**Kick-off: four-wheel mecanum robot chassis for schools**

A regional education authority is tendering for robot bases for its secondary schools and technical colleges. Classes bolt on their own boards and sensors and program the machine to move in any direction. We plan on 2,000 a year. Bids are ranked mainly on price, so this is a cheap product, but it must last through many classes.

What it has to do:
- Carry 5 kg, centred on top, over hard, flat, dry indoor floors and up 1 in 12 ramps.
- Drive ahead, sideways and diagonally, and turn on the spot, with that load.
- Reach 0.5 m/s on the level.
- Run from an 11.1 V battery, draw no more than 35 W in driving, and last a 40-minute lesson.
- Charge with the battery in place. The schools own 12.6 V, 1 A chargers with a 5.5 x 2.1 mm plug.
- Have one power switch that can be reached from outside.

What it has to fit:
- Storage trays: 320 mm long, 370 mm wide and 150 mm high.
- Pupils lift it alone: at most 2.5 kg with battery, without payload.
- It straddles floor cable covers, so keep 20 mm free under everything but the wheels.
- Controller boards with mounting holes at 49 x 58 mm and at 56 x 81 mm. Boards up to 40 mm high must ride protected from the payload.
- Sensors that classes fix with M3 screws, in places we can't foresee.

A technician must be able to change a failed drive with hand tools, without disturbing the class's electronics. The battery must come with UN 38.3 transport evidence.

Processes, suppliers and what we make or buy are open.

## Design

**What the floor and the lesson ask for**

I start from a total of 7.4 kg: 5 kg of payload and a chassis I hope to hold to 2.4 kg. That is 72.6 N, or 18.1 N a wheel when all four share it. With a stiff frame on a real floor they won't, and two diagonal wheels may take everything. So I size the load path for 36 N on one wheel.

A sprung or rocking axle would keep the wheels evenly loaded, but it adds pivots and parts to a cheap product meant for flat floors. I leave it out, but uneven grip stays open: on two diagonal wheels the chassis would veer. If loaded tests show it, one axle must rock.

On a 1 in 12 ramp the weight pulls back with 6.0 N. If I allow 5% of the weight for rolling, that adds 3.6 N. Four 80 mm wheels then need 9.6 N x 0.04 m / 4 = 0.10 N m each. For 0.5 m/s they must turn at 119 rpm.

A bought 37 mm gearmotor with a 56:1 spur gearbox gives 0.3 N m rated and 178 rpm at 12 V. On 11.1 V that is 165 rpm, or 0.69 m/s unloaded. The torque margin is threefold, and mecanum wheels use some of it up in roller friction.

**Two decks, and drives hung below**

With a single deck, the payload would sit on the class's boards. Two decks 50 mm apart give those boards a protected bay, and four M4 brass standoffs on an 80 mm square join them. The lower deck's top is 81 mm above the floor, 1 mm above the tops of the wheels, which stand wholly outside it.

The gearbox shaft sits 7 mm off the motor's axis, so the motor can go in two ways:
- Shaft high: the motor's axis is at 33 mm, and a bracket that reaches 20 mm below it leaves 13 mm of clearance. That fails the cable covers.
- Shaft low: the axis is at 47 mm and the clearance is 27 mm. I take this one.

The decks are aluminium 5052, the upper one 2 mm thick and the lower one 3 mm. Steel of the same thickness would nearly triple their 0.70 kg and take the chassis to 3.7 kg. A thinner lower deck fails on stiffness. The wheels stand outside the deck, so their load bends it, with about 3.2 N m on average. Over the 87 mm from the middle to the brackets, with some 160 mm of metal left in the section, the slope is 3200 x 87 / (70,000 x 360) = 0.011 rad, about 0.6 degrees. From a roller's contact at one end of the wheel to the floor under the other end, about 26 mm away, that is 0.3 mm, or 0.6 mm if two diagonal wheels carry everything. The plastic lugs that hold the rollers stand 1.2 mm inside the running circle. A 2 mm deck would tilt the wheels (3/2)³ = 3.4 times as far: 1.0 mm under an even load, and 2.0 mm on two wheels, where the lugs would drag.

At 2,000 a year I laser-cut both decks. They have far too many openings for a cheap die, and they need no bends.

The motor brackets are 8,000 a year of one simple angle, so those are stamped, in 2 mm DC01 steel. Steel is three times as stiff as aluminium, and any give here adds to the wheel's tilt. One bracket serves all four corners.

**Nine rollers that must add up to a circle**

Each roller lies at 45 degrees on a 64 mm circle, is 16 mm across and has a 34 mm tread. Seen from the axle, half a tread covers atan(12/32) = 20.6 degrees. Nine rollers need 20, so contact passes from one to the next. Eight would need 22.5 and leave a gap that thumps. The tread tapers to 11.9 mm at its ends, which keeps the whole length close to the 80 mm circle.

The roller is a PA6 core with a TPE tread moulded over it, running greased on a hardened 2.5 mm pin. The pin spans 38.2 mm. With 36 N at its middle it sees 344 N mm, or about 220 MPa, and hardened steel yields above 1,000.

A driven roller also pushes endwise. At rated torque the floor force along it is 7.5 N x 1.41 = 10.6 N. A small thrust boss at each end of the core keeps that friction at a short radius.

The wheel is two ABS mouldings, split so that every pin seat opens toward the middle. Both halves then leave their moulds without slides, and closing them traps the pins. One-piece lugs with drilled holes would need 72 angled holes a chassis and something to retain each pin. There are two hands of wheel, so four moulds for wheel halves. At 4,000 of each a year they are worth having.

Torque goes from the shaft's flat through two set screws to a brass hexagon coupler, then into a 12 mm deep socket in the wheel. Plastic directly on a 6 mm D shaft would soon work loose.

The wheel overhangs the gearbox by 31 mm with no bearing of its own. On two wheels that is 36 N x 31 mm = 1.1 N m, and a driven roller's side thrust adds 7.5 N x 40 mm = 0.3 N m. The shaft sees 68 MPa, but its fatigue at the flat and retaining ring has still to be worked out. The gearbox's sintered output bush is what will wear. An outboard bearing would cure that, but it needs a frame around each wheel. So the supplier must confirm the bush for this load, or fit a ball bearing.

I mount the wheels so that the top rollers form an X, seen from above. Ahead, sideways and diagonal travel don't depend on this, but turning on the spot does. The drive forces act at a lever set by 149 + 101 = 250 mm, where the opposite layout, a diamond, gives 149 - 101 = 48 mm. With the short lever I estimate 0.17 N m a wheel for the turn with full load. If two diagonal wheels carry everything, each would need 0.34 N m, which is above the rating. Against the same resistance the long lever needs 48 / 250 of that, or 0.03 and 0.07 N m.

**Power, leads and taking it apart**

Three 18650 cells in a bought, protected pack hold 11.1 x 2.6 = 28.9 Wh, which is 49 minutes at 35 W. The pack is strapped to the front of the lower deck, clear of the controller holes.

The driver board lies along the right edge. It puts the rocker switch and charging socket at the side, where a finger and a plug can reach them. A motor would draw 2.3 A at stall, so each bridge is limited to 1.57 A, with a resettable fuse behind it and an 8 A fuse for the whole board.

The motor leads run in clips under the lower deck and plug into the board from below, through a slot. No lead crosses a moving joint.

Order of assembly:
1. Build each wheel face down: pins and rollers, then the inner half and its five screws.
2. Bolt brackets, standoffs and spacers to the lower deck, and stick the cable clips under it.
3. Fit the gearmotors from inside, then couplers, then wheels.
4. Fit the board, plug in the motors, strap in the battery and close with the upper deck.

To change a drive, the technician removes one wheel screw, slackens two set screws, takes out four motor screws, pulls one plug from below and frees its leads from their clips. The decks stay closed.

**Against the memo**

- 5 kg payload: to be tested. Centred, even on two wheels, it leaves the decks (36 N x 109 mm / 120 mm³ = 33 MPa of 160), brackets (1,530 N mm / 14 mm³ = 109 MPa of 140), shafts and roller pins below yield. The moulded pin seats must be worked out before the moulds are cut. The deck's bending takes 0.3 of the 1.2 mm at the lugs under an even load. Twice the load on two diagonal wheels makes that about 0.6, and it must still be checked that the give in brackets, shafts and treads fits in the rest.
- Many classes: to be tested. The gearbox bushes should wear first.
- Ahead, sideways, diagonal: the layout allows all three. With the load they are to be tested, for roller friction and for uneven grip.
- Turning on the spot: to be tested, about 0.03 N m needed against 0.3 rated.
- Ramp: to be tested, 0.10 N m needed against the 0.28, or less than 0.16 with a board on the host port, that the current limits allow.
- 0.5 m/s: 0.69 unloaded, to be tested with load.
- 35 W: to be tested, in steady driving and in a loaded start. Four motors at about 0.7 A each take 31 W at rated torque, but in a hard start the bridges alone would allow up to 4 x 1.57 A x 11.1 V = 70 W. So the controller's program must hold the motors' currents to 2.6 A in total. Even at a full pack's 12.6 V that is 33 W, with 2 W left for the driver board. The price is gentler starts: with all four pulling alike, each wheel gets about 0.28 N m. A class's board on the host port can take 1.1 A more, so with one plugged in the limit must be 1.5 A. That leaves about 0.16 N m a wheel, less the no-load current's share, which the supplier must state, against 0.10 for the ramp.
- 40 minutes: 49 on the pack's nominal capacity, but 39 once the cells have aged to 80%. The pack needs larger cells, unless a test on aged ones lasts the lesson. The diode behind the charging socket also leaves the pack a little short of full.
- Charging in place and outside switch: met, by a 5.5 x 2.1 mm socket for 3 A and a switch at the deck's edge. The switch cuts the battery but is no safety-rated stop.
- Tray: met, 282 x 334.4 x 135.6 mm over wheels and screw heads, in 320 x 370 x 150.
- 2.5 kg: 2.4 estimated, to be weighed.
- 20 mm clearance: met, 27 under the brackets and over 26 once the payload bends the deck.
- Boards: met for both hole patterns, which are in both decks with 50 mm between them for boards of 40. On the lower deck the driver board starts 7.5 mm beyond the 81 mm pattern's holes, so a board with a long overhang must point it to the left.
- M3 sensors: met by slots 3.5 and 4 mm wide in the upper deck, near its edges and corners and in its middle. Fixed holes alone would tie the middle to a few sensors, so eight slots of 40 and 56 mm lie between them, which the laser cuts without tooling.
- Drive change: met by the steps above, with a screwdriver and a hex key.
- Dry floors only: the gearmotors are not sealed against water.
- UN 38.3: to be shown by the pack's supplier.
- Price: not costed, which must be done before we bid.

**Still to do**

Before delivery, program the motors' current limit, 2.6 A or 1.5 A with a board on the host port, and measure a loaded start with each.

design.py (build123d, millimetres) builds the pieces and their assembly, and ends with product, the parts list, where each made piece names the folder of its shop programs. Part 1 of 2:

FILE: design.py
"""Two-deck chassis on four mecanum wheels. The front is at -x."""
import functools
import math

from build123d import *


# ---- Chassis
WHEEL_D = 80
WHEEL_X, WHEEL_Y = 101, 149  # middle of a wheel
AXLE_Z = WHEEL_D / 2
DECK_T, LOWER_DECK_T = 2, 3  # the lower deck is thicker, since the wheels' load bends it
LOWER_TOP = 81
DECK_GAP = 50
LOWER_Z, UPPER_Z = LOWER_TOP - LOWER_DECK_T, LOWER_TOP + DECK_GAP
QUADRANTS = [(-1, -1), (1, -1), (1, 1), (-1, 1)]
CORNERS = ["front left", "rear left", "rear right", "front right"]
HANDS = [1, -1, 1, -1]  # 1: the rollers lie as a right-handed thread; from above, the top rollers form an X
WHEEL_TURNS = [249, 313, 113, 270]

# ---- Decks
DECK_L, DECK_WAIST, DECK_W = 260, 220, 250
LOBE_R = 28
LOBE_X, LOBE_Y = DECK_L / 2 - LOBE_R, DECK_W / 2 - LOBE_R
END_X = 118  # middle of a hollow end
NOSE_X = 140.5  # middle of the upper deck's round front
M3_CLEAR, M4_CLEAR = 3.4, 4.4
SLOT_W = 4
SIDE_SLOT_Y, SIDE_SLOT_L = 96, 117
END_SLOT_X, END_SLOT_L = 97.5, 122
NOSE_SLOT_X = -129
TAIL_SLOT_X, TAIL_SLOT_L = 110, 84
MIDDLE_SLOTS = [(0, 13, 0, 40), (0, 32, 0, 40), (0, 51, 0, 40), (56, 0, 90, 56)]  # for sensors: x, y, angle, length; each has a twin opposite
CABLE_HOLE_D, CABLE_HOLE_X = 12, 76
WINDOW_L, WINDOW_W, WINDOW_Y = 14, 8.5, 75
POST_XY = 40
BOARD_HOLE_D = 3
BOARD_PATTERNS = [(49, 58), (56, 81)]  # Raspberry Pi, and a larger controller
BOARD_HOLES = [(-33.5, 25), (-44.5, 24.5), (-33.5, 9.5), (-40.5, 9), (-36, 0.5), (-39.5, -11), (-41, -18), (-16, 1), (10.5, -2.5), (12, -23), (27.5, -10.5), (11, 25), (31.5, 25)]
CLUSTER = (WHEEL_X, 98.5)  # middle of a corner's holes, and of the bracket's screws
SMALL_D = 3.5
FAN_SLOTS = [(-1, 15, 98, 12), (11.5, 9, 30, 12), (-17.5, 7, 67, 14), (-9.5, 3.5, 67, 10)]  # x, y from the cluster, angle, length; each has a twin opposite
RIM_HOLES = [(63.5, 110), (116.5, 73), (86, 73)]  # in both decks
UPPER_HOLES = [(93.5, 70), (72, 91)]
LOWER_HOLES = [(99, 113.5), (99, 84), (75, 113.5), (75, 84), (86, 97), (116.5, 97), CLUSTER]
CLUSTER_SQUARE, CLUSTER_SLOT_L = 15, 6
EMBLEM = (59.5, 58.5)  # middle of the rings and crosses of arrows
ARROW_W, BARB_R = 2.6, 0.25
RING_R, RING_TAIL, RING_NECK, RING_TIP, RING_HEAD_W = 16.5, 43, 86, 110, 6
CROSS_X, CROSS_Y, CROSS_HEAD_L, CROSS_HEAD_W, CROSS_EYE = 25, 20.5, 10, 11, 7
CHEVRON_X, CHEVRON_Y, CHEVRON_PITCH = (-93.5, 47), 38.5, 12
CHEVRON_ARM, CHEVRON_W, CHEVRON_TAIL = 16, 3.2, 19
POST_AF, POST_THREAD = 6, 8

# ---- Gearmotor, 37 mm class: the gearbox's front on z = 0, the motor on the z axis
GEARBOX_D, GEARBOX_L, SLEEVE_T = 37, 24, 0.5
CAN_D, CAN_L, CAN_T = 34, 31, 0.8
MOTOR_Y = 118  # the gearbox's front, from the chassis' middle
SHAFT_OFF, SHAFT_D, SHAFT_FLAT, SHAFT_L, FLAT_L = 7, 6, 5.5, 21, 12
SHAFT_PLAY = 0.04
BOSS_D, BOSS_H, BUSH_D = 12, 6, 8
FACE_PCD, FACE_THREAD = 31, 3.5  # six M3 of the 37 mm gearbox face
FACE_SCREWS = [30, 150, 210, 330]
BASE_T, GEAR_PIN_D, GEAR_PIN_SEAT, GEAR_HUB_D, JOURNAL_D = 2.5, 2, 1.8, 3.2, 4
PILLARS, PILLAR_D, CAN_SCREWS, CAN_SCREW_R = [120, 240, 300], 3.8, [40, 220], 12.5
STAGES = [(0.4, 12, 30, -20.8, 2.5), (0.5, 12, 30, -17.8, 3), (0.5, 10, 30, -14.3, 4), (0.5, 10, 30, -9.3, 5)]  # module, pinion, wheel, z, width
GEAR_SHIFT, BACKLASH = 0.35, 0.06
FIRST_PIN_ANGLE = 157.8
FIRST_PIN_R = STAGES[0][0] * (STAGES[0][1] + STAGES[0][2]) / 2
GEAR_AXES = [(0, 0), (FIRST_PIN_R * math.cos(math.radians(FIRST_PIN_ANGLE)), FIRST_PIN_R * math.sin(math.radians(FIRST_PIN_ANGLE))), (2, 7), (8, -1), (0, -SHAFT_OFF)]
ROTOR_D, ROTOR_SHAFT_D, STACK_Z, STACK_L, AIR_GAP = 23, 2.3, -43, 12, 0.4
COMMUTATOR_D, COMMUTATOR_Z, COMMUTATOR_L = 5.5, -52.8, 5
MOTOR_BUSH_D, MOTOR_BUSH_L, MOTOR_BOSS_D, MOTOR_BOSS_H = 5.5, 2.5, 9, 2.5
CAP_Z, CAP_T = -GEARBOX_L - CAN_L, 1.5
TAB_X, TAB_W, TAB_T, TAB_L = 10.5, 2.5, 0.5, 4
INSULATOR_D, INSULATOR_H = 4.5, 0.6  # the collar round each tab
MOTOR_Z = AXLE_Z + SHAFT_OFF
WHEEL_RPM, RATED_NM, PEAK_NM = 178, 0.3, 0.6

# ---- Motor bracket: the motor's axis is z, the leg lies from z = 0 to its thickness
BRACKET_T, BRACKET_W, BRACKET_BEND_R = 2, 40, 1
BRACKET_H = LOWER_Z - MOTOR_Z  # from the motor's axis to the deck
BRACKET_FLANGE, BRACKET_CORNER_R = 40, 3
BRACKET_SCREWS = (30, 24)
BRACKET_SLOT_W = BOSS_D + 0.4

# ---- Coupler: 12 mm hexagon for the wheel, bore for the 6 mm D shaft
COUPLER_AF, COUPLER_L, COUPLER_BORE_L, COUPLER_DRILL, COUPLER_DRILL_L = 12, 25, 15, 5.8, 15.6
COUPLER_CHAMFER, COUPLER_LAND_R, SET_SCREW_D, SET_SCREW_ZS = 0.5, 5.7, 3, (5, 11)
COLLAR_D, COLLAR_L, COLLAR_CHAMFER = 6, 3, 0.3  # passes through the wheel's web, so that the wheel screw seats on brass

# ---- Wheel: its axis is z, outboard up, its middle on z = 0
ROLLERS, ROLLER_ANGLE = 9, 45
ROLLER_D, TREAD_L, TREAD_END_D = 16, 34, 11.9
ROLLER_CIRCLE_R = (WHEEL_D - ROLLER_D) / 2
CORE_L, CORE_RING_D = 37, 10
CORE_D, CORE_BORE, CORE_BAND = 8, 2.7, 2  # the bore is parallel; the band keys the tread
THRUST_D, THRUST_H, END_PLAY = 4.5, 0.3, 0.3  # a small boss at each end takes the roller's thrust
PIN_D, PIN_L, PIN_CHAMFER, PIN_PLAY, LEAD_IN = 2.5, 45, 0.25, 0.1, 0.3
LUG_FACE = CORE_L / 2 + THRUST_H + END_PLAY  # from the roller's middle, along its pin
PARTING_Z = 14  # the lugs' widest line
LUG_IN = 0.4  # the lugs stand in from their pins, and stay off the floor when the load tilts the wheels
LUG_R, LUG_ROOT_R, LUG_ROOT_CIRCLE, LUG_ROOT_ANGLE, LUG_BLEND = 4.2, 3.7, 26.9, 39, 1.2
RIM_R, RIM_Z, RIM_FACE_R, CONE_R = 30, 18, 26.3, 25
GROOVE, GROOVE_W = (22, 14.2), 0.7  # between the rim's cone and the spoke ring
DRUM_R, DRUM_BORE_R, JOINT_Z, DRUM_FLARE_Z, DRUM_FLARE_R = 22.3, 19.8, 6, 10.5, 26.5  # the halves meet JOINT_Z inboard of the middle
SPOKES, SPOKE_RING_R, SPOKE_RING_Z, HUB_Z = 5, 19.8, 14.8, 11
WEB_Z, WEB_T = 1, 2.5
BAY_R, BAY_AXES = 19, (11.5, 7.3)  # the opening between two spokes: half an ellipse
DISC_RS, DISC_Z = (10.5, 16), 11  # the ring behind the spokes
DISC_POCKET_W, DISC_POCKET_ARC = 2, 32  # cores the ring out from behind
FORK_R, FORK_W = 10.5, 6
DIMPLE_R, DIMPLE_D, DIMPLE_Z = 8.5, 1.8, 5
HUB_BORE_D = 8.4
SOCKET_AF, SOCKET_L, SOCKET_DRAFT, SOCKET_BOSS_D = COUPLER_AF - 0.05, 12, 0.55, 18  # a long socket, tight at its floor, takes the wheel's torque and tilt
BODY_SCREW_R, BODY_BOSS_D, BODY_PILOT_D, BODY_CLEAR_D = 14.8, 5.2, 1.75, 2.5
TIE_W, KEY_W, SPIGOT_L, SPIGOT_T, SPIGOT_PLAY, PLATE_BORE_D = 1.4, 2.8, 2.5, 1.6, 0.1, SOCKET_BOSS_D + 0.4
DRAFT = 0.7
SLOPE = math.tan(math.radians(DRAFT))

# ---- Electrics, where the decks hide them and clear of the controller holes; a place on the board counts from its middle
PCB_L, PCB_W, PCB_T, PCB_R, PCB_Y, PCB_HOLE_D = 90, 60, 1.6, 2, 78, 3.2
PCB_SCREWS, SPACER_L, SPACER_AF, SPACER_THREAD, SPACER_STUD, SPACER_NECK = (82, 52), 6, 5.5, 4.5, 6, 0.75
PCB_Z = LOWER_TOP + SPACER_L
PCB_TOP = PCB_Z + PCB_T
HEADER_PIN, HEADER_HOLE = 0.64, 1
XH_PITCH, XH_BODY, XH_PLUG = 2.5, (7.4, 5.75, 7), (5.7, 4.1, 7.8)  # JST XH with two pins
VH_PITCH, VH_HOLE, VH_POST, VH_BODY, VH_PLUG = 3.96, 1.7, (1.14, 1.14, 7.5), (7.9, 6.5, 3.2), (7.9, 6.5, 13)  # JST VH
MOTOR_SOCKET_Y, PLUG_WINDOW = -22.5, (52, 13)  # the motors plug in from below, through the deck
MOTOR_SOCKETS = [(x, MOTOR_SOCKET_Y) for x in (-6, 6, 18, -18)]  # in the order of CORNERS
BATTERY_SOCKET, PORT_Y, HOST_X, HOST_PINS, SENSOR_X, SENSOR_PINS = (-39, -7), 25.6, 3, 4, 19.5, 6
NANO_AT, NANO_PITCH, NANO_ROWS, NANO_PINS = (23.3, 12), 2.54, 15.24, 15  # Arduino Nano
NANO_BOARD, NANO_STRIP, NANO_RADIO, USB_SHELL, USB_OUT = (43.2, 17.8, 1.6), 2.5, (14.3, 10.4, 1.9), (8.9, 3.2, 7.4), 1.3  # with its USB-C socket
JACK_BODY, JACK_BLOCK, JACK_AXIS, JACK_MOUTH, JACK_PIN, JACK_DEPTH = (9, 14.5, 11), 3.5, 6.5, 6.4, 2, 9.5  # for a 5.5 x 2.1 charger plug
JACK_FRONT, JACK_TABS, JACK_TAB, JACK_SLOT = 13.7, [(0, 0, 0), (0, 6, 0), (-4.7, 3, 90)], (2.4, 0.4), (3, 1)  # from the centre pin's terminal; x, y and angle of each
JACK_AT = (-32, PCB_W / 2 - JACK_FRONT)
SWITCH_X, SWITCH_RIM, SWITCH_BODY, SWITCH_TILT = -15.5, (21, 15, 2), (19, 12.7, 12.5), 10  # its rocker faces outward at the deck's edge
SWITCH_TABS, SWITCH_LEGS, SWITCH_PIN, SWITCH_HOLE = [(-7, -16.5), (0, -16.5)], [(-8, -4), (8, -4)], (1.5, 0.8), 2  # from the board's edge
PACK, PACK_AT, PACK_VOLTS, PACK_LEAD_XS = (56, 68, 19), (-78, 26), 11.1, (16, 12)  # three 18650 cells in one sleeve
PAD, STRAP_W, STRAP_T, STRAP_Y, STRAP_SLOT = (40, 60, 2), 20, 1.5, 22, (24, 3)
LEAD_D, POWER_D, LEAD_BEND, LEAD_PITCH = 1.4, 1.7, 6, 1.75
MOTOR_CLIP, MIDDLE_CLIP_Y, CLIP_BASE, CLIP_TONGUE = (72, 62), 28, (16, 16, 2), (8, 1.2)
MOTOR_VOLTS = 12

UP = (Align.CENTER, Align.CENTER, Align.MIN)
DOWN = (Align.CENTER, Align.CENTER, Align.MAX)


def polar(r, angle):
    return r * math.cos(math.radians(angle)), r * math.sin(math.radians(angle))


def four(*points):
    """Each point in all four quadrants."""
    return [(sx * x, sy * y) for x, y in points for sx, sy in QUADRANTS]


def around(middle, size):
    """The corners of a rectangle."""
    return [(middle[0] + x, middle[1] + y) for x, y in four((size[0] / 2, size[1] / 2))]


BRACKET_BOLTS = four(*around(CLUSTER, BRACKET_SCREWS))
POSTS = four((POST_XY, POST_XY))
SPACERS = around((0, PCB_Y), PCB_SCREWS)


# ---------------------------------------------------------------- decks

def touch(along, across, middle):
    """Where an edge through (0, middle) runs tangent into the lobe about (along, across)."""
    rise = middle - across
    radius = (along ** 2 + rise ** 2 - LOBE_R ** 2) / (2 * (LOBE_R - rise))
    share = LOBE_R / (LOBE_R + radius)
    return along * (1 - share), across + (rise + radius) * share


def deck_blank(front_x):
    """Four round lobes and the arcs between them, with the openings that both decks share."""
    side = touch(LOBE_X, LOBE_Y, DECK_WAIST / 2)
    with BuildSketch() as blank:
        with BuildLine():
            for s, middle in ((1, END_X), (-1, front_x)):
                y, x = touch(LOBE_Y, LOBE_X, middle)
                ThreePointArc((s * x, -y), (s * middle, 0), (s * x, y))
                ThreePointArc((-side[0], s * side[1]), (0, s * DECK_WAIST / 2), (side[0], s * side[1]))
                for t in (1, -1):
                    RadiusArc((s * x, t * y), (s * side[0], t * side[1]), -s * t * LOBE_R)
        make_face()
        with Locations((0, SIDE_SLOT_Y), (0, -SIDE_SLOT_Y)):
            SlotOverall(SIDE_SLOT_L, SLOT_W, mode=Mode.SUBTRACT)
        with Locations((END_SLOT_X, 0), (-END_SLOT_X, 0)):
            SlotOverall(END_SLOT_L, SLOT_W, rotation=90, mode=Mode.SUBTRACT)
        with Locations((0, 0), (CABLE_HOLE_X, 0), (-CABLE_HOLE_X, 0)):
            Circle(CABLE_HOLE_D / 2, mode=Mode.SUBTRACT)
        with Locations((0, WINDOW_Y), (0, -WINDOW_Y)):
            Rectangle(WINDOW_L, WINDOW_W, mode=Mode.SUBTRACT)
        with Locations(*POSTS):
            Circle(M4_CLEAR / 2, mode=Mode.SUBTRACT)
        with Locations(*four(*RIM_HOLES)):
            Circle(SLOT_W / 2, mode=Mode.SUBTRACT)
        with Locations(*[p for size in BOARD_PATTERNS for p in around((0, 0), size)]):
            Circle(BOARD_HOLE_D / 2, mode=Mode.SUBTRACT)
    return blank.sketch


def ring_of_arrows():
    inner, outer = RING_R - ARROW_W / 2, RING_R + ARROW_W / 2
    with BuildSketch() as arrow:
        with BuildLine():
            barbs = Polyline(polar(outer, RING_NECK), polar(RING_R + RING_HEAD_W / 2, RING_NECK), polar(RING_R, RING_TIP), polar(RING_R - RING_HEAD_W / 2, RING_NECK), polar(inner, RING_NECK))
            RadiusArc(barbs @ 1, polar(inner, RING_TAIL), inner)
            Line(polar(inner, RING_TAIL), polar(outer, RING_TAIL))
            RadiusArc(polar(outer, RING_TAIL), barbs @ 0, -outer)
        make_face()
        fillet(arrow.vertices(), BARB_R)
    with BuildSketch() as ring:
        with PolarLocations(0, 4):
            add(arrow.sketch)
        Circle(SMALL_D / 2)
    return ring.sketch


def cross_of_arrows():
    with BuildSketch() as cross:
        RegularPolygon(CROSS_EYE, 4)
        for angle, tip in ((0, CROSS_X), (90, CROSS_Y), (180, CROSS_X), (270, CROSS_Y)):
            neck, w, h = tip - CROSS_HEAD_L, ARROW_W / 2, CROSS_HEAD_W / 2
            Polygon((0, -w), (neck, -w), (neck, -h), (tip, 0), (neck, h), (neck, w), (0, w), align=None, rotation=angle)
    return cross.sketch


def row_of_chevrons():
    arm, step = CHEVRON_ARM / math.sqrt(2), CHEVRON_W / math.sqrt(2)
    with BuildSketch() as row:
        with Locations(*[(k * CHEVRON_PITCH, 0) for k in range(3)]):
            Polygon((0, 0), (arm, -arm), (arm + step, step - arm), (2 * step, 0), (arm + step, arm - step), (arm, arm), align=None)
        with Locations((2 * CHEVRON_PITCH + step, 0)):
            Rectangle(CHEVRON_TAIL - step, CHEVRON_W, align=(Align.MIN, Align.CENTER))
    return row.sketch


def make_upper_deck():
    blank, ring, cross = deck_blank(NOSE_X), ring_of_arrows(), cross_of_arrows()
    other_way = mirror(ring, Plane.YZ)
    fans = [Location((sx * (CLUSTER[0] + s * x), sy * (CLUSTER[1] + s * y)), sx * sy * angle) for x, y, angle, _ in FAN_SLOTS for sx, sy in QUADRANTS for s in (1, -1)]
    with BuildPart() as deck:
        with BuildSketch():
            add(blank)
            with Locations((NOSE_SLOT_X, 0)):
                SlotOverall(END_SLOT_L, SLOT_W, rotation=90, mode=Mode.SUBTRACT)
            with Locations((TAIL_SLOT_X, 0)):
                SlotOverall(TAIL_SLOT_L, SLOT_W, rotation=90, mode=Mode.SUBTRACT)
            for x, y, angle, length in MIDDLE_SLOTS:
                with Locations((x, y), (-x, -y)):
                    SlotOverall(length, SMALL_D, rotation=angle, mode=Mode.SUBTRACT)
            for k, (*_, length) in enumerate(FAN_SLOTS):
                with Locations(*fans[8 * k:8 * k + 8]):
                    SlotOverall(length, SMALL_D, mode=Mode.SUBTRACT)
            with Locations(*four(CLUSTER, *UPPER_HOLES)):
                Circle(SMALL_D / 2, mode=Mode.SUBTRACT)
            with Locations(*BOARD_HOLES):
                Circle(BOARD_HOLE_D / 2, mode=Mode.SUBTRACT)
            for (sx, sy), emblem in zip(QUADRANTS, (other_way, cross, ring, cross)):
                with Locations((sx * EMBLEM[0], sy * EMBLEM[1])):
                    add(emblem, mode=Mode.SUBTRACT)
        extrude(amount=DECK_T)
    return deck.part


def make_lower_deck():
    blank, chevrons = deck_blank(END_X), row_of_chevrons()
    middles, half = four(CLUSTER), CLUSTER_SQUARE / 2
    with BuildPart() as deck:
        with BuildSketch():
            add(blank)
            with Locations(*[(x, s * CHEVRON_Y) for x in CHEVRON_X for s in (1, -1)]):
                add(chevrons, mode=Mode.SUBTRACT)
            with Locations(*four(*LOWER_HOLES)):
                Circle(SLOT_W / 2, mode=Mode.SUBTRACT)
            with Locations(*middles):
                with Locations((half, half), (-half, -half)):
                    Circle(M4_CLEAR / 2, mode=Mode.SUBTRACT)
                with Locations((half, -half), (-half, half)):
                    SlotOverall(CLUSTER_SLOT_L, SMALL_D, rotation=45, mode=Mode.SUBTRACT)
                a, b = (size / 2 for size in BRACKET_SCREWS)
                with Locations(*[Location((sx * (a + b) / 2, sy * (a + b) / 2), -45 * sx * sy) for sx, sy in QUADRANTS]):
                    SlotCenterToCenter(math.sqrt(2) * (a - b), M4_CLEAR, mode=Mode.SUBTRACT)  # takes a bracket either way round
            with Locations(*[(x, -y) for x, y in BOARD_HOLES]):
                Circle(BOARD_HOLE_D / 2, mode=Mode.SUBTRACT)
            with Locations(*SPACERS):
                Circle(M3_CLEAR / 2, mode=Mode.SUBTRACT)
            with Locations((0, PCB_Y + MOTOR_SOCKET_Y)):
                SlotOverall(*PLUG_WINDOW, mode=Mode.SUBTRACT)
            with Locations((PACK_AT[0], STRAP_Y)), GridLocations(PACK[0] + STRAP_SLOT[1], 0, 2, 1):
                SlotOverall(*STRAP_SLOT, rotation=90, mode=Mode.SUBTRACT)
        extrude(amount=LOWER_DECK_T)
    return deck.part


# ---------------------------------------------------------------- bracket and coupler

BRACKET_HOLES = around((0, CLUSTER[1] - MOTOR_Y), BRACKET_SCREWS)  # x, z in the flange


def make_motor_bracket():
    with BuildPart() as bracket:
        with BuildSketch(Plane.YZ):
            end = BRACKET_T - BRACKET_FLANGE
            angle = Polygon((-BRACKET_W / 2, 0), (BRACKET_H - BRACKET_T, 0), (BRACKET_H - BRACKET_T, end), (BRACKET_H, end), (BRACKET_H, BRACKET_T), (-BRACKET_W / 2, BRACKET_T), align=None, mode=Mode.PRIVATE)
            add(angle)
            fillet(vertices().sort_by_distance((BRACKET_H - BRACKET_T, 0))[0], BRACKET_BEND_R)
            fillet(vertices().sort_by_distance((BRACKET_H, BRACKET_T))[0], BRACKET_BEND_R + BRACKET_T)
        extrude(amount=BRACKET_W / 2, both=True)
        fillet(bracket.edges().filter_by(Axis.Y).group_by(Axis.Z)[0], BRACKET_CORNER_R)
        with BuildSketch():
            Rectangle(BRACKET_W, BRACKET_W / 2, align=(Align.CENTER, Align.MAX))
            Circle(BRACKET_W / 2, mode=Mode.SUBTRACT)  # the leg's round end
            SlotCenterToCenter(2 * SHAFT_OFF, BRACKET_SLOT_W, rotation=90)
            with Locations(*[polar(FACE_PCD / 2, a) for a in FACE_SCREWS]):
                Circle(M3_CLEAR / 2)
        extrude(amount=BRACKET_T, mode=Mode.SUBTRACT)
        with Locations(*[Location((x, BRACKET_H, z), (-90, 0, 0)) for x, z in BRACKET_HOLES]):
            Hole(M4_CLEAR / 2, BRACKET_T)
    return bracket.part


COUPLER_CORNER_R = COUPLER_AF / math.sqrt(3)
DRILL_POINT = math.tan(math.radians(90 - 118 / 2))  # length of a drill's point for each mm of its radius


def make_coupler():
    r, c, out = SHAFT_D / 2, COUPLER_CHAMFER, COUPLER_CORNER_R + 0.1
    land, collar, end = COUPLER_LAND_R, COLLAR_D / 2, COUPLER_L + COLLAR_L
    with BuildPart() as coupler:
        with BuildSketch(Plane.XZ):
            Polygon((r + c, 0), (land, 0), (out, out - land), (out, COUPLER_L - out + land), (land, COUPLER_L),
                    (collar, COUPLER_L), (collar, end - COLLAR_CHAMFER), (collar - COLLAR_CHAMFER, end), (2, end),
                    (2, COUPLER_DRILL_L + (COUPLER_DRILL / 2 - 2) * DRILL_POINT), (COUPLER_DRILL / 2, COUPLER_DRILL_L), (COUPLER_DRILL / 2, COUPLER_BORE_L), (r, COUPLER_BORE_L), (r, c), align=None)
        revolve(axis=Axis.Z)
        with BuildSketch():
            RegularPolygon(COUPLER_AF / 2, 6, major_radius=False)
        extrude(amount=end, mode=Mode.INTERSECT)
        with Locations(*[Location((0, 0, z), (-90, 0, 0)) for z in SET_SCREW_ZS]):
            Cylinder(SET_SCREW_D / 2, COUPLER_AF, align=UP, mode=Mode.SUBTRACT)  # tapped; both set screws bear on the shaft's flat
    return coupler.part


# ---------------------------------------------------------------- wheel

def roller_plane(hand, k=0):
    """The middle of roller k: z runs outboard along its pin, x away from the wheel's axis."""
    tangential, axial = polar(1, ROLLER_ANGLE)
    return Plane(Rot(0, 0, k * 360 / ROLLERS) * Plane((ROLLER_CIRCLE_R, 0, 0), (1, 0, 0), (0, hand * tangential, axial)).location)


LUG_TIP = (ROLLER_CIRCLE_R - LUG_IN, PARTING_Z * math.tan(math.radians(ROLLER_ANGLE)))  # middle of a lug's ball


def lug(hand):
    """A finger that runs from the rim out to a ball round the pin."""
    tip = Vector(LUG_TIP[0], hand * LUG_TIP[1], PARTING_Z)
    root = Vector(*polar(LUG_ROOT_CIRCLE, hand * LUG_ROOT_ANGLE), PARTING_Z)
    length = (root - tip).length
    flank = math.degrees(math.acos((LUG_R - LUG_ROOT_R) / length))
    side = Plane(tip, root - tip, (root - tip).cross(Vector(0, 0, 1)))
    with BuildPart() as finger:
        with BuildSketch(side):
            with BuildLine():
                a, b = Vector(polar(LUG_R, -flank)), Vector(length, 0) + polar(LUG_ROOT_R, -flank)
                RadiusArc((-LUG_R, 0), a, -LUG_R)
                Line(a, b)
                RadiusArc(b, (length + LUG_ROOT_R, 0), -LUG_ROOT_R)
                Line((length + LUG_ROOT_R, 0), (-LUG_R, 0))
            make_face()
        revolve(axis=Axis(tip, root - tip))
        with BuildSketch(side):  # flat behind the ball, to keep the wall even
            Polygon((LUG_R, 0), (0, -2 * LUG_R), (2 * length, -2 * LUG_R), (2 * length, 0), align=None)
        extrude(amount=2 * LUG_R, both=True, mode=Mode.SUBTRACT)
    return finger.part


def roller_room(hand):
    """The room for a roller's end, open toward the wheel's middle so that it leaves the mould."""
    r, lean = TREAD_END_D / 2 + 0.5, 8
    with BuildPart() as room:
        for along, grow in ((LUG_FACE, 0), (LUG_FACE - 10, 2)):
            with BuildSketch(roller_plane(hand).offset(along)):
                with BuildLine():
                    x, y = polar(r + grow, lean)
                    flare = x + 2 * r * math.tan(math.radians(lean))
                    ThreePointArc((x, -hand * y), (0, -hand * (r + grow)), (-x, -hand * y))
                    Polyline((-x, -hand * y), (-flare, hand * (2 * r - y)), (flare, hand * (2 * r - y)), (x, -hand * y))
                make_face()
        loft(ruled=True)
    return room.part


def pin_seat(hand):
    """A blind seat for a pin's end, open only toward the wheel's middle: it leaves the mould, and the halves close straight over the pins.
    Its back wall stands square to the wheel's face, against the pin's chamfer, so a pin between two seats can neither slide nor swing out."""
    r, end = (PIN_D + PIN_PLAY) / 2, (PIN_L + PIN_PLAY) / 2
    with BuildPart() as seat:
        for along, grow in ((end, -PIN_CHAMFER), (end - PIN_CHAMFER, 0), (LUG_FACE + LEAD_IN, 0), (LUG_FACE - LEAD_IN, 2 * LEAD_IN)):
            reach = (end - along) * math.tan(math.radians(ROLLER_ANGLE + DRAFT)) - PIN_CHAMFER - min(grow, 0) + PIN_PLAY / 2
            with BuildSketch(roller_plane(hand).offset(along)):
                with Locations((0, hand * reach / 2)):
                    SlotCenterToCenter(reach, 2 * (r + grow), rotation=90)
        loft(ruled=True)
    return seat.part


def disc_pocket():
    """Cores out the ring between two spokes."""
    arc = CenterArc((0, 0), sum(DISC_RS) / 2, 180 / SPOKES - DISC_POCKET_ARC / 2, DISC_POCKET_ARC)
    with BuildPart() as pocket:
        for z in (WEB_Z - 1, DISC_Z - WEB_T):
            with BuildSketch(Plane.XY.offset(z)):
                SlotArc(arc, DISC_POCKET_W - 2 * (z - WEB_Z) * SLOPE)
        loft(ruled=True)
    return pocket.part


def lobed_rim(hand, foot, inside):
    """Drum, flared rim, conical dish and nine lugs with their pin seats. The drum ends at z = foot; inside is the outline from the groove to there."""
    finger, room, seat = lug(hand), roller_room(hand), pin_seat(hand)
    with BuildPart() as rim:
        with BuildSketch(Plane.XZ):
            with BuildLine():
                flare = (DRUM_R + (DRUM_FLARE_Z + JOINT_Z) * SLOPE, DRUM_FLARE_Z)
                Line((DRUM_R + (foot + JOINT_Z) * SLOPE, foot), flare)
                RadiusArc(flare, (DRUM_FLARE_R, PARTING_Z), DRUM_FLARE_R - flare[0] + 0.5)
                Line((DRUM_FLARE_R, PARTING_Z), (RIM_R, PARTING_Z))
                RadiusArc((RIM_R, PARTING_Z), (RIM_FACE_R, RIM_Z), -5)
                Polyline((RIM_FACE_R, RIM_Z), (CONE_R, RIM_Z), GROOVE, *inside, (DRUM_R + (foot + JOINT_Z) * SLOPE, foot))
            make_face()
        revolve(axis=Axis.Z)
        with PolarLocations(0, ROLLERS):
            add(finger)
        fillet([e for e in rim.edges().filter_by(GeomType.BSPLINE) if (e @ 0.5).Z > PARTING_Z + 0.01], LUG_BLEND)
        with PolarLocations(0, ROLLERS):
            add(room, mode=Mode.SUBTRACT)
            add(seat, mode=Mode.SUBTRACT)
    return rim.part


@functools.cache
def wheel_body(hand):
    lip = [(GROOVE[0] - GROOVE_W, GROOVE[1]), (GROOVE[0] - GROOVE_W - 0.4, SPOKE_RING_Z), (SPOKE_RING_R + 0.3, SPOKE_RING_Z), (SPOKE_RING_R, SPOKE_RING_Z - 0.7)]
    bore = SPOKE_RING_R + 0.1 - (SPOKE_RING_Z - WEB_Z) * SLOPE  # where the openings end
    dish = [(0.7 * SPOKE_RING_R, SPOKE_RING_Z - 1.3), (DIMPLE_R, HUB_Z + 1.2), (HUB_BORE_D / 2 + 0.8, HUB_Z), (HUB_BORE_D / 2 + 0.1, HUB_Z - 0.5)]
    eye = COLLAR_D / 2 + 0.05
    hub = [(HUB_BORE_D / 2, WEB_Z + COLLAR_L), (eye + COLLAR_L * SLOPE, WEB_Z + COLLAR_L), (eye, WEB_Z + LEAD_IN), (eye + LEAD_IN, WEB_Z)]
    rim = lobed_rim(hand, -JOINT_Z, [*lip, *dish, *hub, (bore, WEB_Z), (DRUM_BORE_R, 0.5 - JOINT_Z), (DRUM_BORE_R + 0.5, -JOINT_Z)])
    depth, pocket = SPOKE_RING_Z - WEB_Z, disc_pocket()
    with BuildPart() as openings:
        with BuildPart() as bay:
            for z, grow in ((WEB_Z, 0), (RIM_Z, (RIM_Z - WEB_Z) * SLOPE)):
                with BuildSketch(Plane.XY.offset(z)):
                    with Locations((BAY_R, 0)):
                        Ellipse(*(a - depth * SLOPE + grow for a in BAY_AXES))
            loft(ruled=True)
        add(bay.part.rotate(Axis.Z, 180 / SPOKES), mode=Mode.REPLACE)
        with BuildSketch(Plane.XZ):  # the ring stands across the bay
            (inner, outer), foot = DISC_RS, (DISC_Z - WEB_Z + 1) * SLOPE
            Polygon((inner - foot, WEB_Z - 1), (outer + foot, WEB_Z - 1), (outer, DISC_Z), (inner, DISC_Z), align=None)
        revolve(axis=Axis.Z, mode=Mode.SUBTRACT)
        with BuildSketch(Plane.XY.offset(SPOKE_RING_Z)) as fork:
            Polygon((FORK_R, 0), (SPOKE_RING_R + 1, -FORK_W / 2 - 0.3), (SPOKE_RING_R + 1, FORK_W / 2 + 0.3), align=None)
            fillet(fork.vertices().sort_by(Axis.X)[0], 0.7)
        extrude(amount=WEB_T - depth, taper=DRAFT)
        with Locations((0, 0, WEB_Z)):
            Cone(SPOKE_RING_R + 0.1 - depth * SLOPE, SPOKE_RING_R + 0.1, depth, align=UP, mode=Mode.INTERSECT)
        with Locations((DIMPLE_R, 0, DIMPLE_Z)):
            Cone(DIMPLE_D / 2 - 0.1, DIMPLE_D / 2, SPOKE_RING_Z - DIMPLE_Z, align=UP)
    with BuildPart() as body:
        add(rim)
        with Locations((0, 0, WEB_Z)):
            Cone(SOCKET_BOSS_D / 2 - SOCKET_L * SLOPE, SOCKET_BOSS_D / 2, SOCKET_L, align=DOWN)
            with PolarLocations(BODY_SCREW_R, SPOKES):
                Cone(BODY_BOSS_D / 2, BODY_BOSS_D / 2 + (WEB_Z + JOINT_Z) * SLOPE, WEB_Z + JOINT_Z, align=DOWN)
        for k in range(SPOKES):  # ribs tie the bosses to the drum; the wide one clocks the wheel plate
            with BuildSketch(Plane.XY.offset(WEB_Z)):
                with Locations(Rot(0, 0, k * 360 / SPOKES) * Pos(BODY_SCREW_R, 0)):
                    Rectangle(DRUM_BORE_R + 1 - BODY_SCREW_R, TIE_W if k else KEY_W, align=(Align.MIN, Align.CENTER))
            extrude(amount=0.5 - WEB_Z - JOINT_Z + 0.3, taper=DRAFT)
        with PolarLocations(0, SPOKES):
            add(openings.part, mode=Mode.SUBTRACT)
            add(pocket, mode=Mode.SUBTRACT)
        with Locations((0, 0, -JOINT_Z)), PolarLocations(BODY_SCREW_R, SPOKES):
            Cone(BODY_PILOT_D / 2 + 0.04, BODY_PILOT_D / 2 - 0.04, JOINT_Z + WEB_Z + 1, align=UP, mode=Mode.SUBTRACT)
            Cone(BODY_PILOT_D / 2 + 0.4, BODY_PILOT_D / 2, 0.4, align=UP, mode=Mode.SUBTRACT)
        for deep, lead in ((0, 0), (SOCKET_L - 0.5, 0), (SOCKET_L, 0.5)):  # socket for the 12 mm hexagon, with its lead-in
            with BuildSketch(Plane.XY.offset(WEB_Z - deep)):
                RegularPolygon(SOCKET_AF / 2 + deep * math.tan(math.radians(SOCKET_DRAFT)) + lead, 6, major_radius=False, rotation=30)
        loft(ruled=True, mode=Mode.SUBTRACT)
    return body.part


@functools.cache
def wheel_plate(hand):
    spigot, web = DRUM_BORE_R - SPIGOT_PLAY, JOINT_Z + WEB_T
    end = JOINT_Z - SPIGOT_L
    rim = lobed_rim(hand, JOINT_Z, [(DRUM_BORE_R + 0.6, web + 1), (DRUM_BORE_R - 0.4, web), (PLATE_BORE_D / 2 + 0.1, web), (PLATE_BORE_D / 2, JOINT_Z),
                                    (spigot - SPIGOT_T, JOINT_Z), (spigot - SPIGOT_T + 0.05, end), (spigot - 0.5, end), (spigot - 0.03, end + 0.5), (spigot, JOINT_Z)])
    with BuildPart() as plate:
        add(rim)
        for k in range(SPOKES):  # gaps for the body's ribs
            with BuildSketch(Plane.XY.offset(JOINT_Z)):
                with Locations(Rot(0, 0, k * 360 / SPOKES) * Pos(spigot - SPIGOT_T / 2, 0)):
                    Rectangle(2 * SPIGOT_T, TIE_W + 0.6 if k else KEY_W + 0.1)
            extrude(amount=-SPIGOT_L, taper=-DRAFT, mode=Mode.SUBTRACT)
        with Locations((0, 0, JOINT_Z)), PolarLocations(BODY_SCREW_R, SPOKES):
            Cone(BODY_CLEAR_D / 2, BODY_CLEAR_D / 2 + WEB_T * SLOPE, WEB_T, align=UP, mode=Mode.SUBTRACT)
    return plate.part


def make_wheel_body_right():
    return wheel_body(1)


def make_wheel_body_left():
    return mirror(make_wheel_body_right(), Plane.XZ)


def make_wheel_plate_right():
    return wheel_plate(1)


def make_wheel_plate_left():
    return mirror(make_wheel_plate_right(), Plane.XZ)


def make_roller_core():
    ring, end, bore = TREAD_L / 2, CORE_L / 2, CORE_BORE / 2
    with BuildPart() as core:
        with BuildSketch(Plane.XZ):
            Polygon((bore, 0), (CORE_RING_D / 2, 0), (CORE_RING_D / 2, CORE_BAND / 2), (CORE_D / 2, CORE_BAND), (CORE_D / 2, ring), (CORE_RING_D / 2, ring), (CORE_RING_D / 2, end - 0.25), (CORE_D / 2, end),
                    (THRUST_D / 2, end), (THRUST_D / 2, end + THRUST_H), (bore + LEAD_IN, end + THRUST_H), (bore, end + THRUST_H - LEAD_IN), align=None)
            mirror(about=Plane.XZ)
        revolve(axis=Axis.Z)
    return core.part


def make_roller_tread():
    end, core, band = TREAD_L / 2, CORE_D / 2, CORE_RING_D / 2
    with BuildPart() as tread:
        with BuildSketch(Plane.XZ):
            with BuildLine():
                crown = ThreePointArc((TREAD_END_D / 2, -end), (ROLLER_D / 2, 0), (TREAD_END_D / 2, end))
                Polyline(crown @ 1, (core, end), (core, CORE_BAND), (band, CORE_BAND / 2), (band, -CORE_BAND / 2), (core, -CORE_BAND), (core, -end), crown @ 0)
            make_face()
        revolve(axis=Axis.Z)
    return tread.part


def make_roller_pin():
    with BuildPart() as pin:
        Cylinder(PIN_D / 2, PIN_L)
        chamfer(pin.edges().filter_by(GeomType.CIRCLE), PIN_CHAMFER)
    return pin.part


# ---------------------------------------------------------------- gearmotor (bought as a unit

PLATE_D = GEARBOX_D - 2 * SLEEVE_T
GEAR_ROOM = (BASE_T - GEARBOX_L, -FACE_THREAD)
CAN_BORE = CAN_D - 2 * CAN_T


def teeth(module, count, shift):
    """An involute spur gear with a tooth on +x."""
    pitch, pressure = module * count / 2, math.radians(20)
    base, tip, root = pitch * math.cos(pressure), pitch + module * (0.9 + shift), pitch - module * (1.25 - shift)

    def half(r):
        a = math.acos(min(base / r, 1))
        thick = module * (math.pi / 2 + 2 * shift * math.tan(pressure)) - BACKLASH / 2
        return math.degrees(thick / (2 * pitch) + math.tan(pressure) - pressure - math.tan(a) + a)

    flank = [root, (root + tip) / 2, tip]
    with BuildSketch() as gear:
        with BuildLine():
            for k in range(count):
                at = k * 360 / count
                rise = ThreePointArc(*[polar(r, at - half(r)) for r in flank])
                fall = ThreePointArc(*[polar(r, at + half(r)) for r in reversed(flank)])
                Line(rise @ 1, fall @ 0)
                Line(fall @ 1, polar(root, at + 360 / count - half(root)))
        make_face()
    return gear.sketch


def toothed(stage, pinion, z0, z1):
    module, small, large, *_ = STAGES[stage]
    outline = teeth(module, small if pinion else large, GEAR_SHIFT if pinion else -GEAR_SHIFT)
    with BuildPart() as gear:
        with BuildSketch(Plane.XY.offset(z0)):
            add(outline)
        extrude(amount=z1 - z0)
    return gear.part


def stage_span(stage):
    *_, z, width = STAGES[stage]
    return z, z + width


def gear_turns(output):
    """How far rotor, three gears and output shaft stand turned when their teeth mesh."""
    turns = [output]
    for stage in reversed(range(len(STAGES))):
        (ax, ay), (bx, by), (_, small, large, *_) = GEAR_AXES[stage + 1], GEAR_AXES[stage], STAGES[stage]
        way = math.degrees(math.atan2(by - ay, bx - ax))
        turns.insert(0, way + 180 - (180 - large * (way - turns[0])) / small)
    return turns


def compound_gear(stage):
    low, high = stage_span(stage)
    wheel, pinion = toothed(stage, False, low, high), toothed(stage + 1, True, high, stage_span(stage + 1)[1] + 0.2)
    with BuildPart() as gear:
        with Locations((0, 0, GEAR_ROOM[0] + 0.1)):
            Cylinder(GEAR_HUB_D / 2, GEAR_ROOM[1] - GEAR_ROOM[0] - 0.2, align=UP)
        add([wheel, pinion])
        Cylinder(GEAR_PIN_D / 2 + 0.02, GEARBOX_L, align=DOWN, mode=Mode.SUBTRACT)
    return gear.part


def make_first_gear():
    return compound_gear(0)


def make_second_gear():
    return compound_gear(1)


def make_third_gear():
    return compound_gear(2)


def make_gear_pin():
    with BuildPart() as pin:
        with Locations((0, 0, GEAR_ROOM[0] - GEAR_PIN_SEAT)):
            Cylinder(GEAR_PIN_D / 2, GEAR_ROOM[1] - GEAR_ROOM[0] + 2 * GEAR_PIN_SEAT, align=UP)
    return pin.part


def make_output_shaft():
    low, high = stage_span(3)
    wheel, r = toothed(3, False, low, high), (SHAFT_D - SHAFT_PLAY) / 2
    with BuildPart() as shaft:
        with BuildSketch(Plane.XZ):
            foot = GEAR_ROOM[0] - GEAR_PIN_SEAT + 0.1
            Polygon((0, foot), (JOURNAL_D / 2, foot), (JOURNAL_D / 2, low), (r + 1, low), (r + 1, -FACE_THREAD - 0.1), (r, -FACE_THREAD - 0.1),
                    (r, BOSS_H + 0.1), (r + 1, BOSS_H + 0.1), (r + 1, BOSS_H + 0.7), (r, BOSS_H + 0.7), (r, SHAFT_L - 0.5), (r - 0.5, SHAFT_L), (0, SHAFT_L), align=None)  # with its retaining ring
        revolve(axis=Axis.Z)
        add(wheel)
        with Locations((SHAFT_FLAT - SHAFT_D / 2, 0, SHAFT_L)):
            Box(SHAFT_D, SHAFT_D, FLAT_L, align=(Align.MIN, Align.CENTER, Align.MAX), mode=Mode.SUBTRACT)
    return shaft.part


def bush(outer, bore, length):
    with BuildPart() as ring:
        Cylinder(outer / 2, length, align=UP)
        Cylinder(bore / 2, length, align=UP, mode=Mode.SUBTRACT)
    return ring.part


def make_output_bush():
    return bush(BUSH_D, SHAFT_D, FACE_THREAD + BOSS_H)


def make_rotor_bush():
    return bush(MOTOR_BUSH_D, ROTOR_SHAFT_D + SHAFT_PLAY, MOTOR_BUSH_L)


def make_gearbox_sleeve():
    return bush(GEARBOX_D, PLATE_D, GEARBOX_L)


def make_gearbox_screw():
    return countersunk_screw(2, 5, 3.8)


def make_gearbox_front():
    with BuildPart() as front:
        Cylinder(PLATE_D / 2, FACE_THREAD, align=DOWN)
        with Locations(GEAR_AXES[-1]):
            Cylinder(BOSS_D / 2, BOSS_H, align=UP)
            chamfer(front.edges().group_by(Axis.Z)[-1], 0.5)
            Cylinder(BUSH_D / 2, 2 * BOSS_H, mode=Mode.SUBTRACT)
        with PolarLocations(FACE_PCD / 2, 6, FACE_SCREWS[0]):
            Cylinder(1.5, FACE_THREAD, align=DOWN, mode=Mode.SUBTRACT)
        with Locations(*[polar(FACE_PCD / 2, a) for a in PILLARS]):
            CounterSinkHole(1, 1.9, FACE_THREAD, 90)
        with Locations(*[(x, y, -FACE_THREAD) for x, y in GEAR_AXES[1:4]]):
            Cylinder(GEAR_PIN_D / 2, GEAR_PIN_SEAT, align=UP, mode=Mode.SUBTRACT)
    return front.part


def make_gearbox_base():
    floor, top = GEAR_ROOM
    with BuildPart() as base:
        with Locations((0, 0, floor)):
            Cylinder(PLATE_D / 2, BASE_T, align=DOWN)
            Cylinder(BUSH_D / 2, BASE_T, align=DOWN, mode=Mode.SUBTRACT)
            with Locations(*GEAR_AXES[1:4]):
                Cylinder(GEAR_PIN_D / 2, GEAR_PIN_SEAT, align=DOWN, mode=Mode.SUBTRACT)
            with Locations(GEAR_AXES[-1]):
                Cylinder((JOURNAL_D + SHAFT_PLAY) / 2, GEAR_PIN_SEAT, align=DOWN, mode=Mode.SUBTRACT)
            with Locations(*[polar(CAN_SCREW_R, a) for a in CAN_SCREWS]):
                CounterSinkHole(1, 1.9, BASE_T, 90)
        with Locations(*[(*polar(FACE_PCD / 2, a), top) for a in PILLARS]):
            Cylinder(PILLAR_D / 2, top - floor, align=DOWN)
            Cylinder(1, 4, align=DOWN, mode=Mode.SUBTRACT)
    return base.part


def make_motor_can():
    front, inner = -GEARBOX_L, -GEARBOX_L - 1
    with BuildPart() as can:
        with BuildSketch(Plane.XZ) as wall:
            Polygon((MOTOR_BUSH_D / 2, front + MOTOR_BUSH_L - 1), (BUSH_D / 2, front + MOTOR_BUSH_L - 1), (BUSH_D / 2, front), (CAN_D / 2, front), (CAN_D / 2, CAP_Z),
                    (CAN_BORE / 2, CAP_Z), (CAN_BORE / 2, inner), (MOTOR_BUSH_D / 2, inner), align=None)
            fillet(wall.vertices().sort_by_distance((CAN_D / 2, front))[0], 1)
        revolve(axis=Axis.Z)
        with Locations(*[(*polar(CAN_SCREW_R, a), front) for a in CAN_SCREWS]):
            Cylinder(1, 1, align=DOWN, mode=Mode.SUBTRACT)
        with Locations((0, 0, CAP_Z)), PolarLocations(CAN_D / 2, 4, 45):
            Box(2 * CAN_T + 0.2, 2.5, 1.6, mode=Mode.SUBTRACT)  # stakes that hold the end cap
    return can.part


def make_magnet():
    with BuildPart() as magnet:
        with BuildSketch(Plane.XZ.rotated((0, 0, -65))):
            with Locations((ROTOR_D / 2 + AIR_GAP, STACK_Z - 3)):
                Rectangle(CAN_BORE / 2 - ROTOR_D / 2 - AIR_GAP, STACK_L + 6, align=Align.MIN)
        revolve(axis=Axis.Z, revolution_arc=130)
    return magnet.part


POLE_W, SHOE_T, COIL = 3.5, 1.5, (4.6, 8.5)


def make_rotor():
    pinion = toothed(0, True, stage_span(0)[0] - 0.5, stage_span(0)[1] + 0.2)
    with BuildPart() as rotor:
        with BuildSketch(Plane.XY.offset(STACK_Z)):
            Circle(ROTOR_D / 2)
            Circle(ROTOR_D / 2 - SHOE_T, mode=Mode.SUBTRACT)
            with PolarLocations(ROTOR_D / 2, 3, 60):
                Rectangle(4 * SHOE_T, 2, mode=Mode.SUBTRACT)
            with PolarLocations(0, 3):
                Rectangle(ROTOR_D / 2 - SHOE_T / 2, POLE_W, align=(Align.MIN, Align.CENTER))
            Circle(POLE_W - 0.5)
        extrude(amount=STACK_L)
        with Locations((0, 0, CAP_Z - MOTOR_BOSS_H - 0.3)):
            Cylinder(ROTOR_SHAFT_D / 2, stage_span(0)[0] - CAP_Z + MOTOR_BOSS_H + 0.3, align=UP)
        with Locations((0, 0, STACK_Z + STACK_L)):
            Cylinder(2, -GEARBOX_L - 1.1 - STACK_Z - STACK_L, align=UP)  # spacer up to the front bush
        add(pinion)
    return rotor.part


def make_winding():
    """Three coils, and the commutator that they are soldered to."""
    with BuildPart() as winding:
        for k in range(3):
            with BuildSketch(Plane(Rot(0, 0, 120 * k) * Plane((POLE_W, 0, STACK_Z + STACK_L / 2), (0, 1, 0), (1, 0, 0)).location)):
                RectangleRounded(COIL[1], STACK_L + COIL[1] - POLE_W, (COIL[1] - POLE_W) / 2)
                Rectangle(POLE_W, STACK_L, mode=Mode.SUBTRACT)
            extrude(amount=COIL[0])
        with Locations((0, 0, COMMUTATOR_Z)):
            Cylinder(COMMUTATOR_D / 2, COMMUTATOR_L, align=UP)
        with Locations((0, 0, COMMUTATOR_Z + COMMUTATOR_L)):
            Cylinder(POLE_W + 1, STACK_Z - 2 - COMMUTATOR_Z - COMMUTATOR_L, align=UP)
        Cylinder(ROTOR_SHAFT_D / 2, -COMMUTATOR_Z, align=DOWN, mode=Mode.SUBTRACT)
    return winding.part

def make_end_cap():
    with BuildPart() as cap:
        with Locations((0, 0, CAP_Z)):
            Cylinder(CAN_BORE / 2, CAP_T, align=UP)
            Cylinder(MOTOR_BOSS_D / 2, MOTOR_BOSS_H, align=DOWN)
        fillet(cap.edges().group_by(Axis.Z)[0], 1)
        with Locations((0, 0, CAP_Z + CAP_T)):
            Cylinder(MOTOR_BUSH_D / 2, CAP_T + MOTOR_BOSS_H - 0.6, align=DOWN, mode=Mode.SUBTRACT)
            Cylinder(MOTOR_BUSH_D / 2 - 0.6, CAP_T + MOTOR_BOSS_H, align=DOWN, mode=Mode.SUBTRACT)
        with Locations((0, 0, CAP_Z)):
            with Locations((TAB_X, 0), (-TAB_X, 0)):
                Cylinder(INSULATOR_D / 2, CAP_T, align=UP, mode=Mode.SUBTRACT)
                with Locations((0, 5), (0, -5)):
                    Cylinder(1.3, 0.3, align=UP, mode=Mode.SUBTRACT)  # rivets of the brush holders
            with Locations((1.8 - CAN_BORE / 2, 0)):
                Cylinder(0.9, CAP_T, align=UP, mode=Mode.SUBTRACT)  # marks the plus tab
    return cap.part


def make_tab_insulator():
    with BuildPart() as insulator:
        with Locations((TAB_X, 0, CAP_Z + CAP_T)):
            Cylinder(INSULATOR_D / 2, CAP_T + INSULATOR_H, align=DOWN)
            Box(TAB_T, TAB_W, CAP_T + INSULATOR_H, align=DOWN, mode=Mode.SUBTRACT)
    return insulator.part


def make_brush():
    """Solder tab, leaf and brush in one."""
    top = COMMUTATOR_Z + COMMUTATOR_L - 1.5
    with BuildPart() as brush:
        with Locations((TAB_X, 0, top)):
            Box(TAB_T, TAB_W, top - CAP_Z + TAB_L, align=DOWN)
            Box(TAB_X - COMMUTATOR_D / 2 - 2, TAB_W, TAB_T, align=(Align.MAX, Align.CENTER, Align.MAX))
        with Locations((COMMUTATOR_D / 2, 0, top)):
            Box(3, TAB_W, TAB_W, align=(Align.MIN, Align.CENTER, Align.MAX))
        with Locations(Location((TAB_X, 0, CAP_Z - TAB_L + 1.3), (0, 90, 0))):
            Cylinder(0.55, 1, mode=Mode.SUBTRACT)
    return brush.part


# ---------------------------------------------------------------- standard parts

def pan_screw(d, length, head_d, head_h):
    with BuildPart() as screw:
        with BuildSketch(Plane.XZ):
            with BuildLine():
                side = Polyline((0, head_h), (0, -length), (0.38 * d, -length), (d / 2, 0.12 * d - length), (d / 2, 0), (head_d / 2, 0), (head_d / 2, 0.45 * head_h))
                RadiusArc(side @ 1, (0.28 * head_d, head_h), -0.8 * head_h)
                Line((0.28 * head_d, head_h), side @ 0)
            make_face()
        revolve(axis=Axis.Z)
        for plane in (Plane.XZ, Plane.YZ):  # cross recess
            with BuildSketch(plane):
                Polygon((-0.1 * head_d, 0.2 * head_h), (0.1 * head_d, 0.2 * head_h), (0.32 * head_d, head_h), (-0.32 * head_d, head_h), align=None)
            extrude(amount=0.07 * head_d, both=True, mode=Mode.SUBTRACT)
    return screw.part


def countersunk_screw(d, length, head_d):
    with BuildPart() as screw:
        Cylinder(d / 2, length, align=DOWN)
        Cone(d / 2, head_d / 2, (head_d - d) / 2, align=DOWN)
    return screw.part


def hexagon(af, length, d, thread):
    """A nut or standoff, tapped so deep from both ends."""
    with BuildPart() as part:
        Cylinder(0.59 * af, length, align=UP)
        chamfer(part.edges().filter_by(GeomType.CIRCLE), 0.08 * af)
        with BuildSketch():
            RegularPolygon(af / 2, 6, major_radius=False)
        extrude(amount=length, mode=Mode.INTERSECT)
        with Locations((0, 0, 0), (0, 0, length - thread)):
            Cylinder(d / 2, thread, align=UP, mode=Mode.SUBTRACT)
    return part.part


def lock_nut(af, d, height):
    """A nut with a nylon insert in its collar."""
    body = hexagon(af, 0.8 * d, d, 0.8 * d)
    with BuildPart() as nut:
        add(body)
        with Locations((0, 0, 0.8 * d)):
            Cone(0.47 * af, 0.4 * af, height - 0.8 * d, align=UP)
        Cylinder(d / 2, height, align=UP, mode=Mode.SUBTRACT)
    return nut.part


DECK_SCREW_L, BRACKET_SCREW_L, DECK_SCREW_HEAD, SET_SCREW_L = 8, 12, (7, 2.6), 4


def make_deck_screw():
    return pan_screw(4, DECK_SCREW_L, *DECK_SCREW_HEAD)


def make_bracket_screw():
    return pan_screw(4, BRACKET_SCREW_L, *DECK_SCREW_HEAD)


def make_motor_screw():
    return pan_screw(3, 5, 5.6, 2.4)


def make_board_screw():
    return pan_screw(3, 5, 5.6, 2.4)


def make_wheel_screw():
    return pan_screw(4, 8, 8, 3.1)


def make_body_screw():
    return pan_screw(2.2, 9.5, 4.2, 1.8)


def make_set_screw():
    with BuildPart() as screw:
        Cylinder(SET_SCREW_D / 2, SET_SCREW_L, align=DOWN)
        chamfer(screw.edges().group_by(Axis.Z)[0], 0.35)
        with BuildSketch():
            RegularPolygon(SET_SCREW_D / 4, 6, major_radius=False)
        extrude(amount=-1.5, mode=Mode.SUBTRACT)
    return screw.part


def make_bracket_nut():
    return lock_nut(7, 4, 5)


def make_board_nut():
    return hexagon(5.5, 2.4, 3, 2.4)


def make_standoff():
    return hexagon(POST_AF, DECK_GAP, 4, POST_THREAD)


def make_board_spacer():
    with BuildPart() as spacer:
        Cylinder(0.59 * SPACER_AF, SPACER_L, align=UP)
        chamfer(spacer.edges().filter_by(GeomType.CIRCLE), 0.08 * SPACER_AF)
        with BuildSketch():
            RegularPolygon(SPACER_AF / 2, 6, major_radius=False, rotation=30)
        extrude(amount=SPACER_L, mode=Mode.INTERSECT)
        with Locations((0, 0, SPACER_L)):
            Cylinder(1.5, SPACER_THREAD, align=DOWN, mode=Mode.SUBTRACT)
        Cylinder(1.5 - 0.65 * 0.5, SPACER_NECK, align=DOWN)  # the thread's undercut
        with Locations((0, 0, -SPACER_NECK)):
            Cylinder(1.5, SPACER_STUD - SPACER_NECK, align=DOWN)
        chamfer(spacer.edges().group_by(Axis.Z)[0], 0.3)
    return spacer.part


# ---------------------------------------------------------------- electrics

def make_driver_board():
    with BuildPart() as board:
        with BuildSketch():
            RectangleRounded(PCB_L, PCB_W, PCB_R)
            with Locations(*around((0, 0), PCB_SCREWS)):
                Circle(PCB_HOLE_D / 2, mode=Mode.SUBTRACT)
            for places, pins in ((MOTOR_SOCKETS, 2), ([(HOST_X, PORT_Y)], HOST_PINS), ([(SENSOR_X, PORT_Y)], SENSOR_PINS)):
                with Locations(*places), GridLocations(XH_PITCH, 0, pins, 1):
                    Circle(HEADER_HOLE / 2, mode=Mode.SUBTRACT)
            with Locations(NANO_AT), GridLocations(NANO_PITCH, NANO_ROWS, NANO_PINS, 2):
                Circle(HEADER_HOLE / 2, mode=Mode.SUBTRACT)
            with Locations(BATTERY_SOCKET), GridLocations(VH_PITCH, 0, 2, 1):
                Circle(VH_HOLE / 2, mode=Mode.SUBTRACT)
            with Locations((SWITCH_X, PCB_W / 2)), Locations(*SWITCH_TABS, *SWITCH_LEGS):
                Circle(SWITCH_HOLE / 2, mode=Mode.SUBTRACT)
            with Locations(JACK_AT), Locations(*[Location((x, y), angle) for x, y, angle in JACK_TABS]):
                SlotOverall(*JACK_SLOT, mode=Mode.SUBTRACT)
        extrude(amount=PCB_T)
    return board.part


SOCKET_FLOOR, SOCKET_TAIL, KEY, GRIP = 2, 3.4, (1.2, 0.9), 0.03


def xh_socket(pins):
    more = (pins - 2) * XH_PITCH
    with BuildPart() as socket:
        Box(XH_BODY[0] + more, *XH_BODY[1:], align=UP)
        with GridLocations(XH_PITCH, 0, pins, 1):
            Box(HEADER_PIN, HEADER_PIN, SOCKET_TAIL, align=DOWN)
        with Locations((0, 0, SOCKET_FLOOR)):
            Box(XH_PLUG[0] + more - GRIP, XH_PLUG[1] - GRIP, XH_PLUG[2], align=UP, mode=Mode.SUBTRACT)
            with Locations((0, XH_PLUG[1] / 2)):
                Box(KEY[0], 2 * KEY[1], XH_PLUG[2], align=UP, mode=Mode.SUBTRACT)
    return socket.part


def make_motor_socket():
    return xh_socket(2)


def make_host_socket():
    return xh_socket(HOST_PINS)


def make_sensor_socket():
    return xh_socket(SENSOR_PINS)


def make_motor_plug():
    with BuildPart() as plug:
        Box(*XH_PLUG, align=UP)
        with Locations((0, XH_PLUG[1] / 2)):
            Box(KEY[0], KEY[1], XH_PLUG[2], align=UP)
    return plug.part


def make_power_socket():
    with BuildPart() as socket:
        Box(*VH_BODY, align=UP)
        with GridLocations(VH_PITCH, 0, 2, 1):
            Box(*VH_POST[:2], SOCKET_TAIL, align=DOWN)
        with Locations((0, VH_BODY[1] / 2)):
            Box(VH_BODY[0] - 2, 1.2, VH_BODY[2] + VH_POST[2], align=(Align.CENTER, Align.MIN, Align.MIN))  # the wall that keys the plug
        with Locations((VH_PITCH / 2, 0, VH_BODY[2]), (-VH_PITCH / 2, 0, VH_BODY[2])):
            Box(*VH_POST, align=UP)
    return socket.part


def make_power_plug():
    with BuildPart() as plug:
        Box(*VH_PLUG, align=UP)
        with Locations((VH_PITCH / 2, 0), (-VH_PITCH / 2, 0)):
            Box(VH_POST[0] - GRIP, VH_POST[1] - GRIP, VH_POST[2], align=UP, mode=Mode.SUBTRACT)
    return plug.part


def make_charge_socket():
    width, length, height = JACK_BODY
    face = Plane((0, JACK_FRONT, JACK_AXIS), (1, 0, 0), (0, -1, 0))
    with BuildPart() as socket:
        with BuildSketch(face):
            Circle(width / 2)
            Rectangle(width, JACK_AXIS, align=(Align.CENTER, Align.MAX))
        extrude(amount=length)
        with Locations((0, JACK_FRONT)):
            Box(width, JACK_BLOCK, height, align=(Align.CENTER, Align.MAX, Align.MIN))
        with Locations(face):
            Cylinder(JACK_MOUTH / 2, JACK_DEPTH, align=UP, mode=Mode.SUBTRACT)
        with Locations(face.offset(1)):
            Cylinder(JACK_PIN / 2, JACK_DEPTH, align=UP)
        with Locations(*[Location((x, y), angle) for x, y, angle in JACK_TABS]):
            Box(*JACK_TAB, 2 * SOCKET_TAIL)
    return socket.part
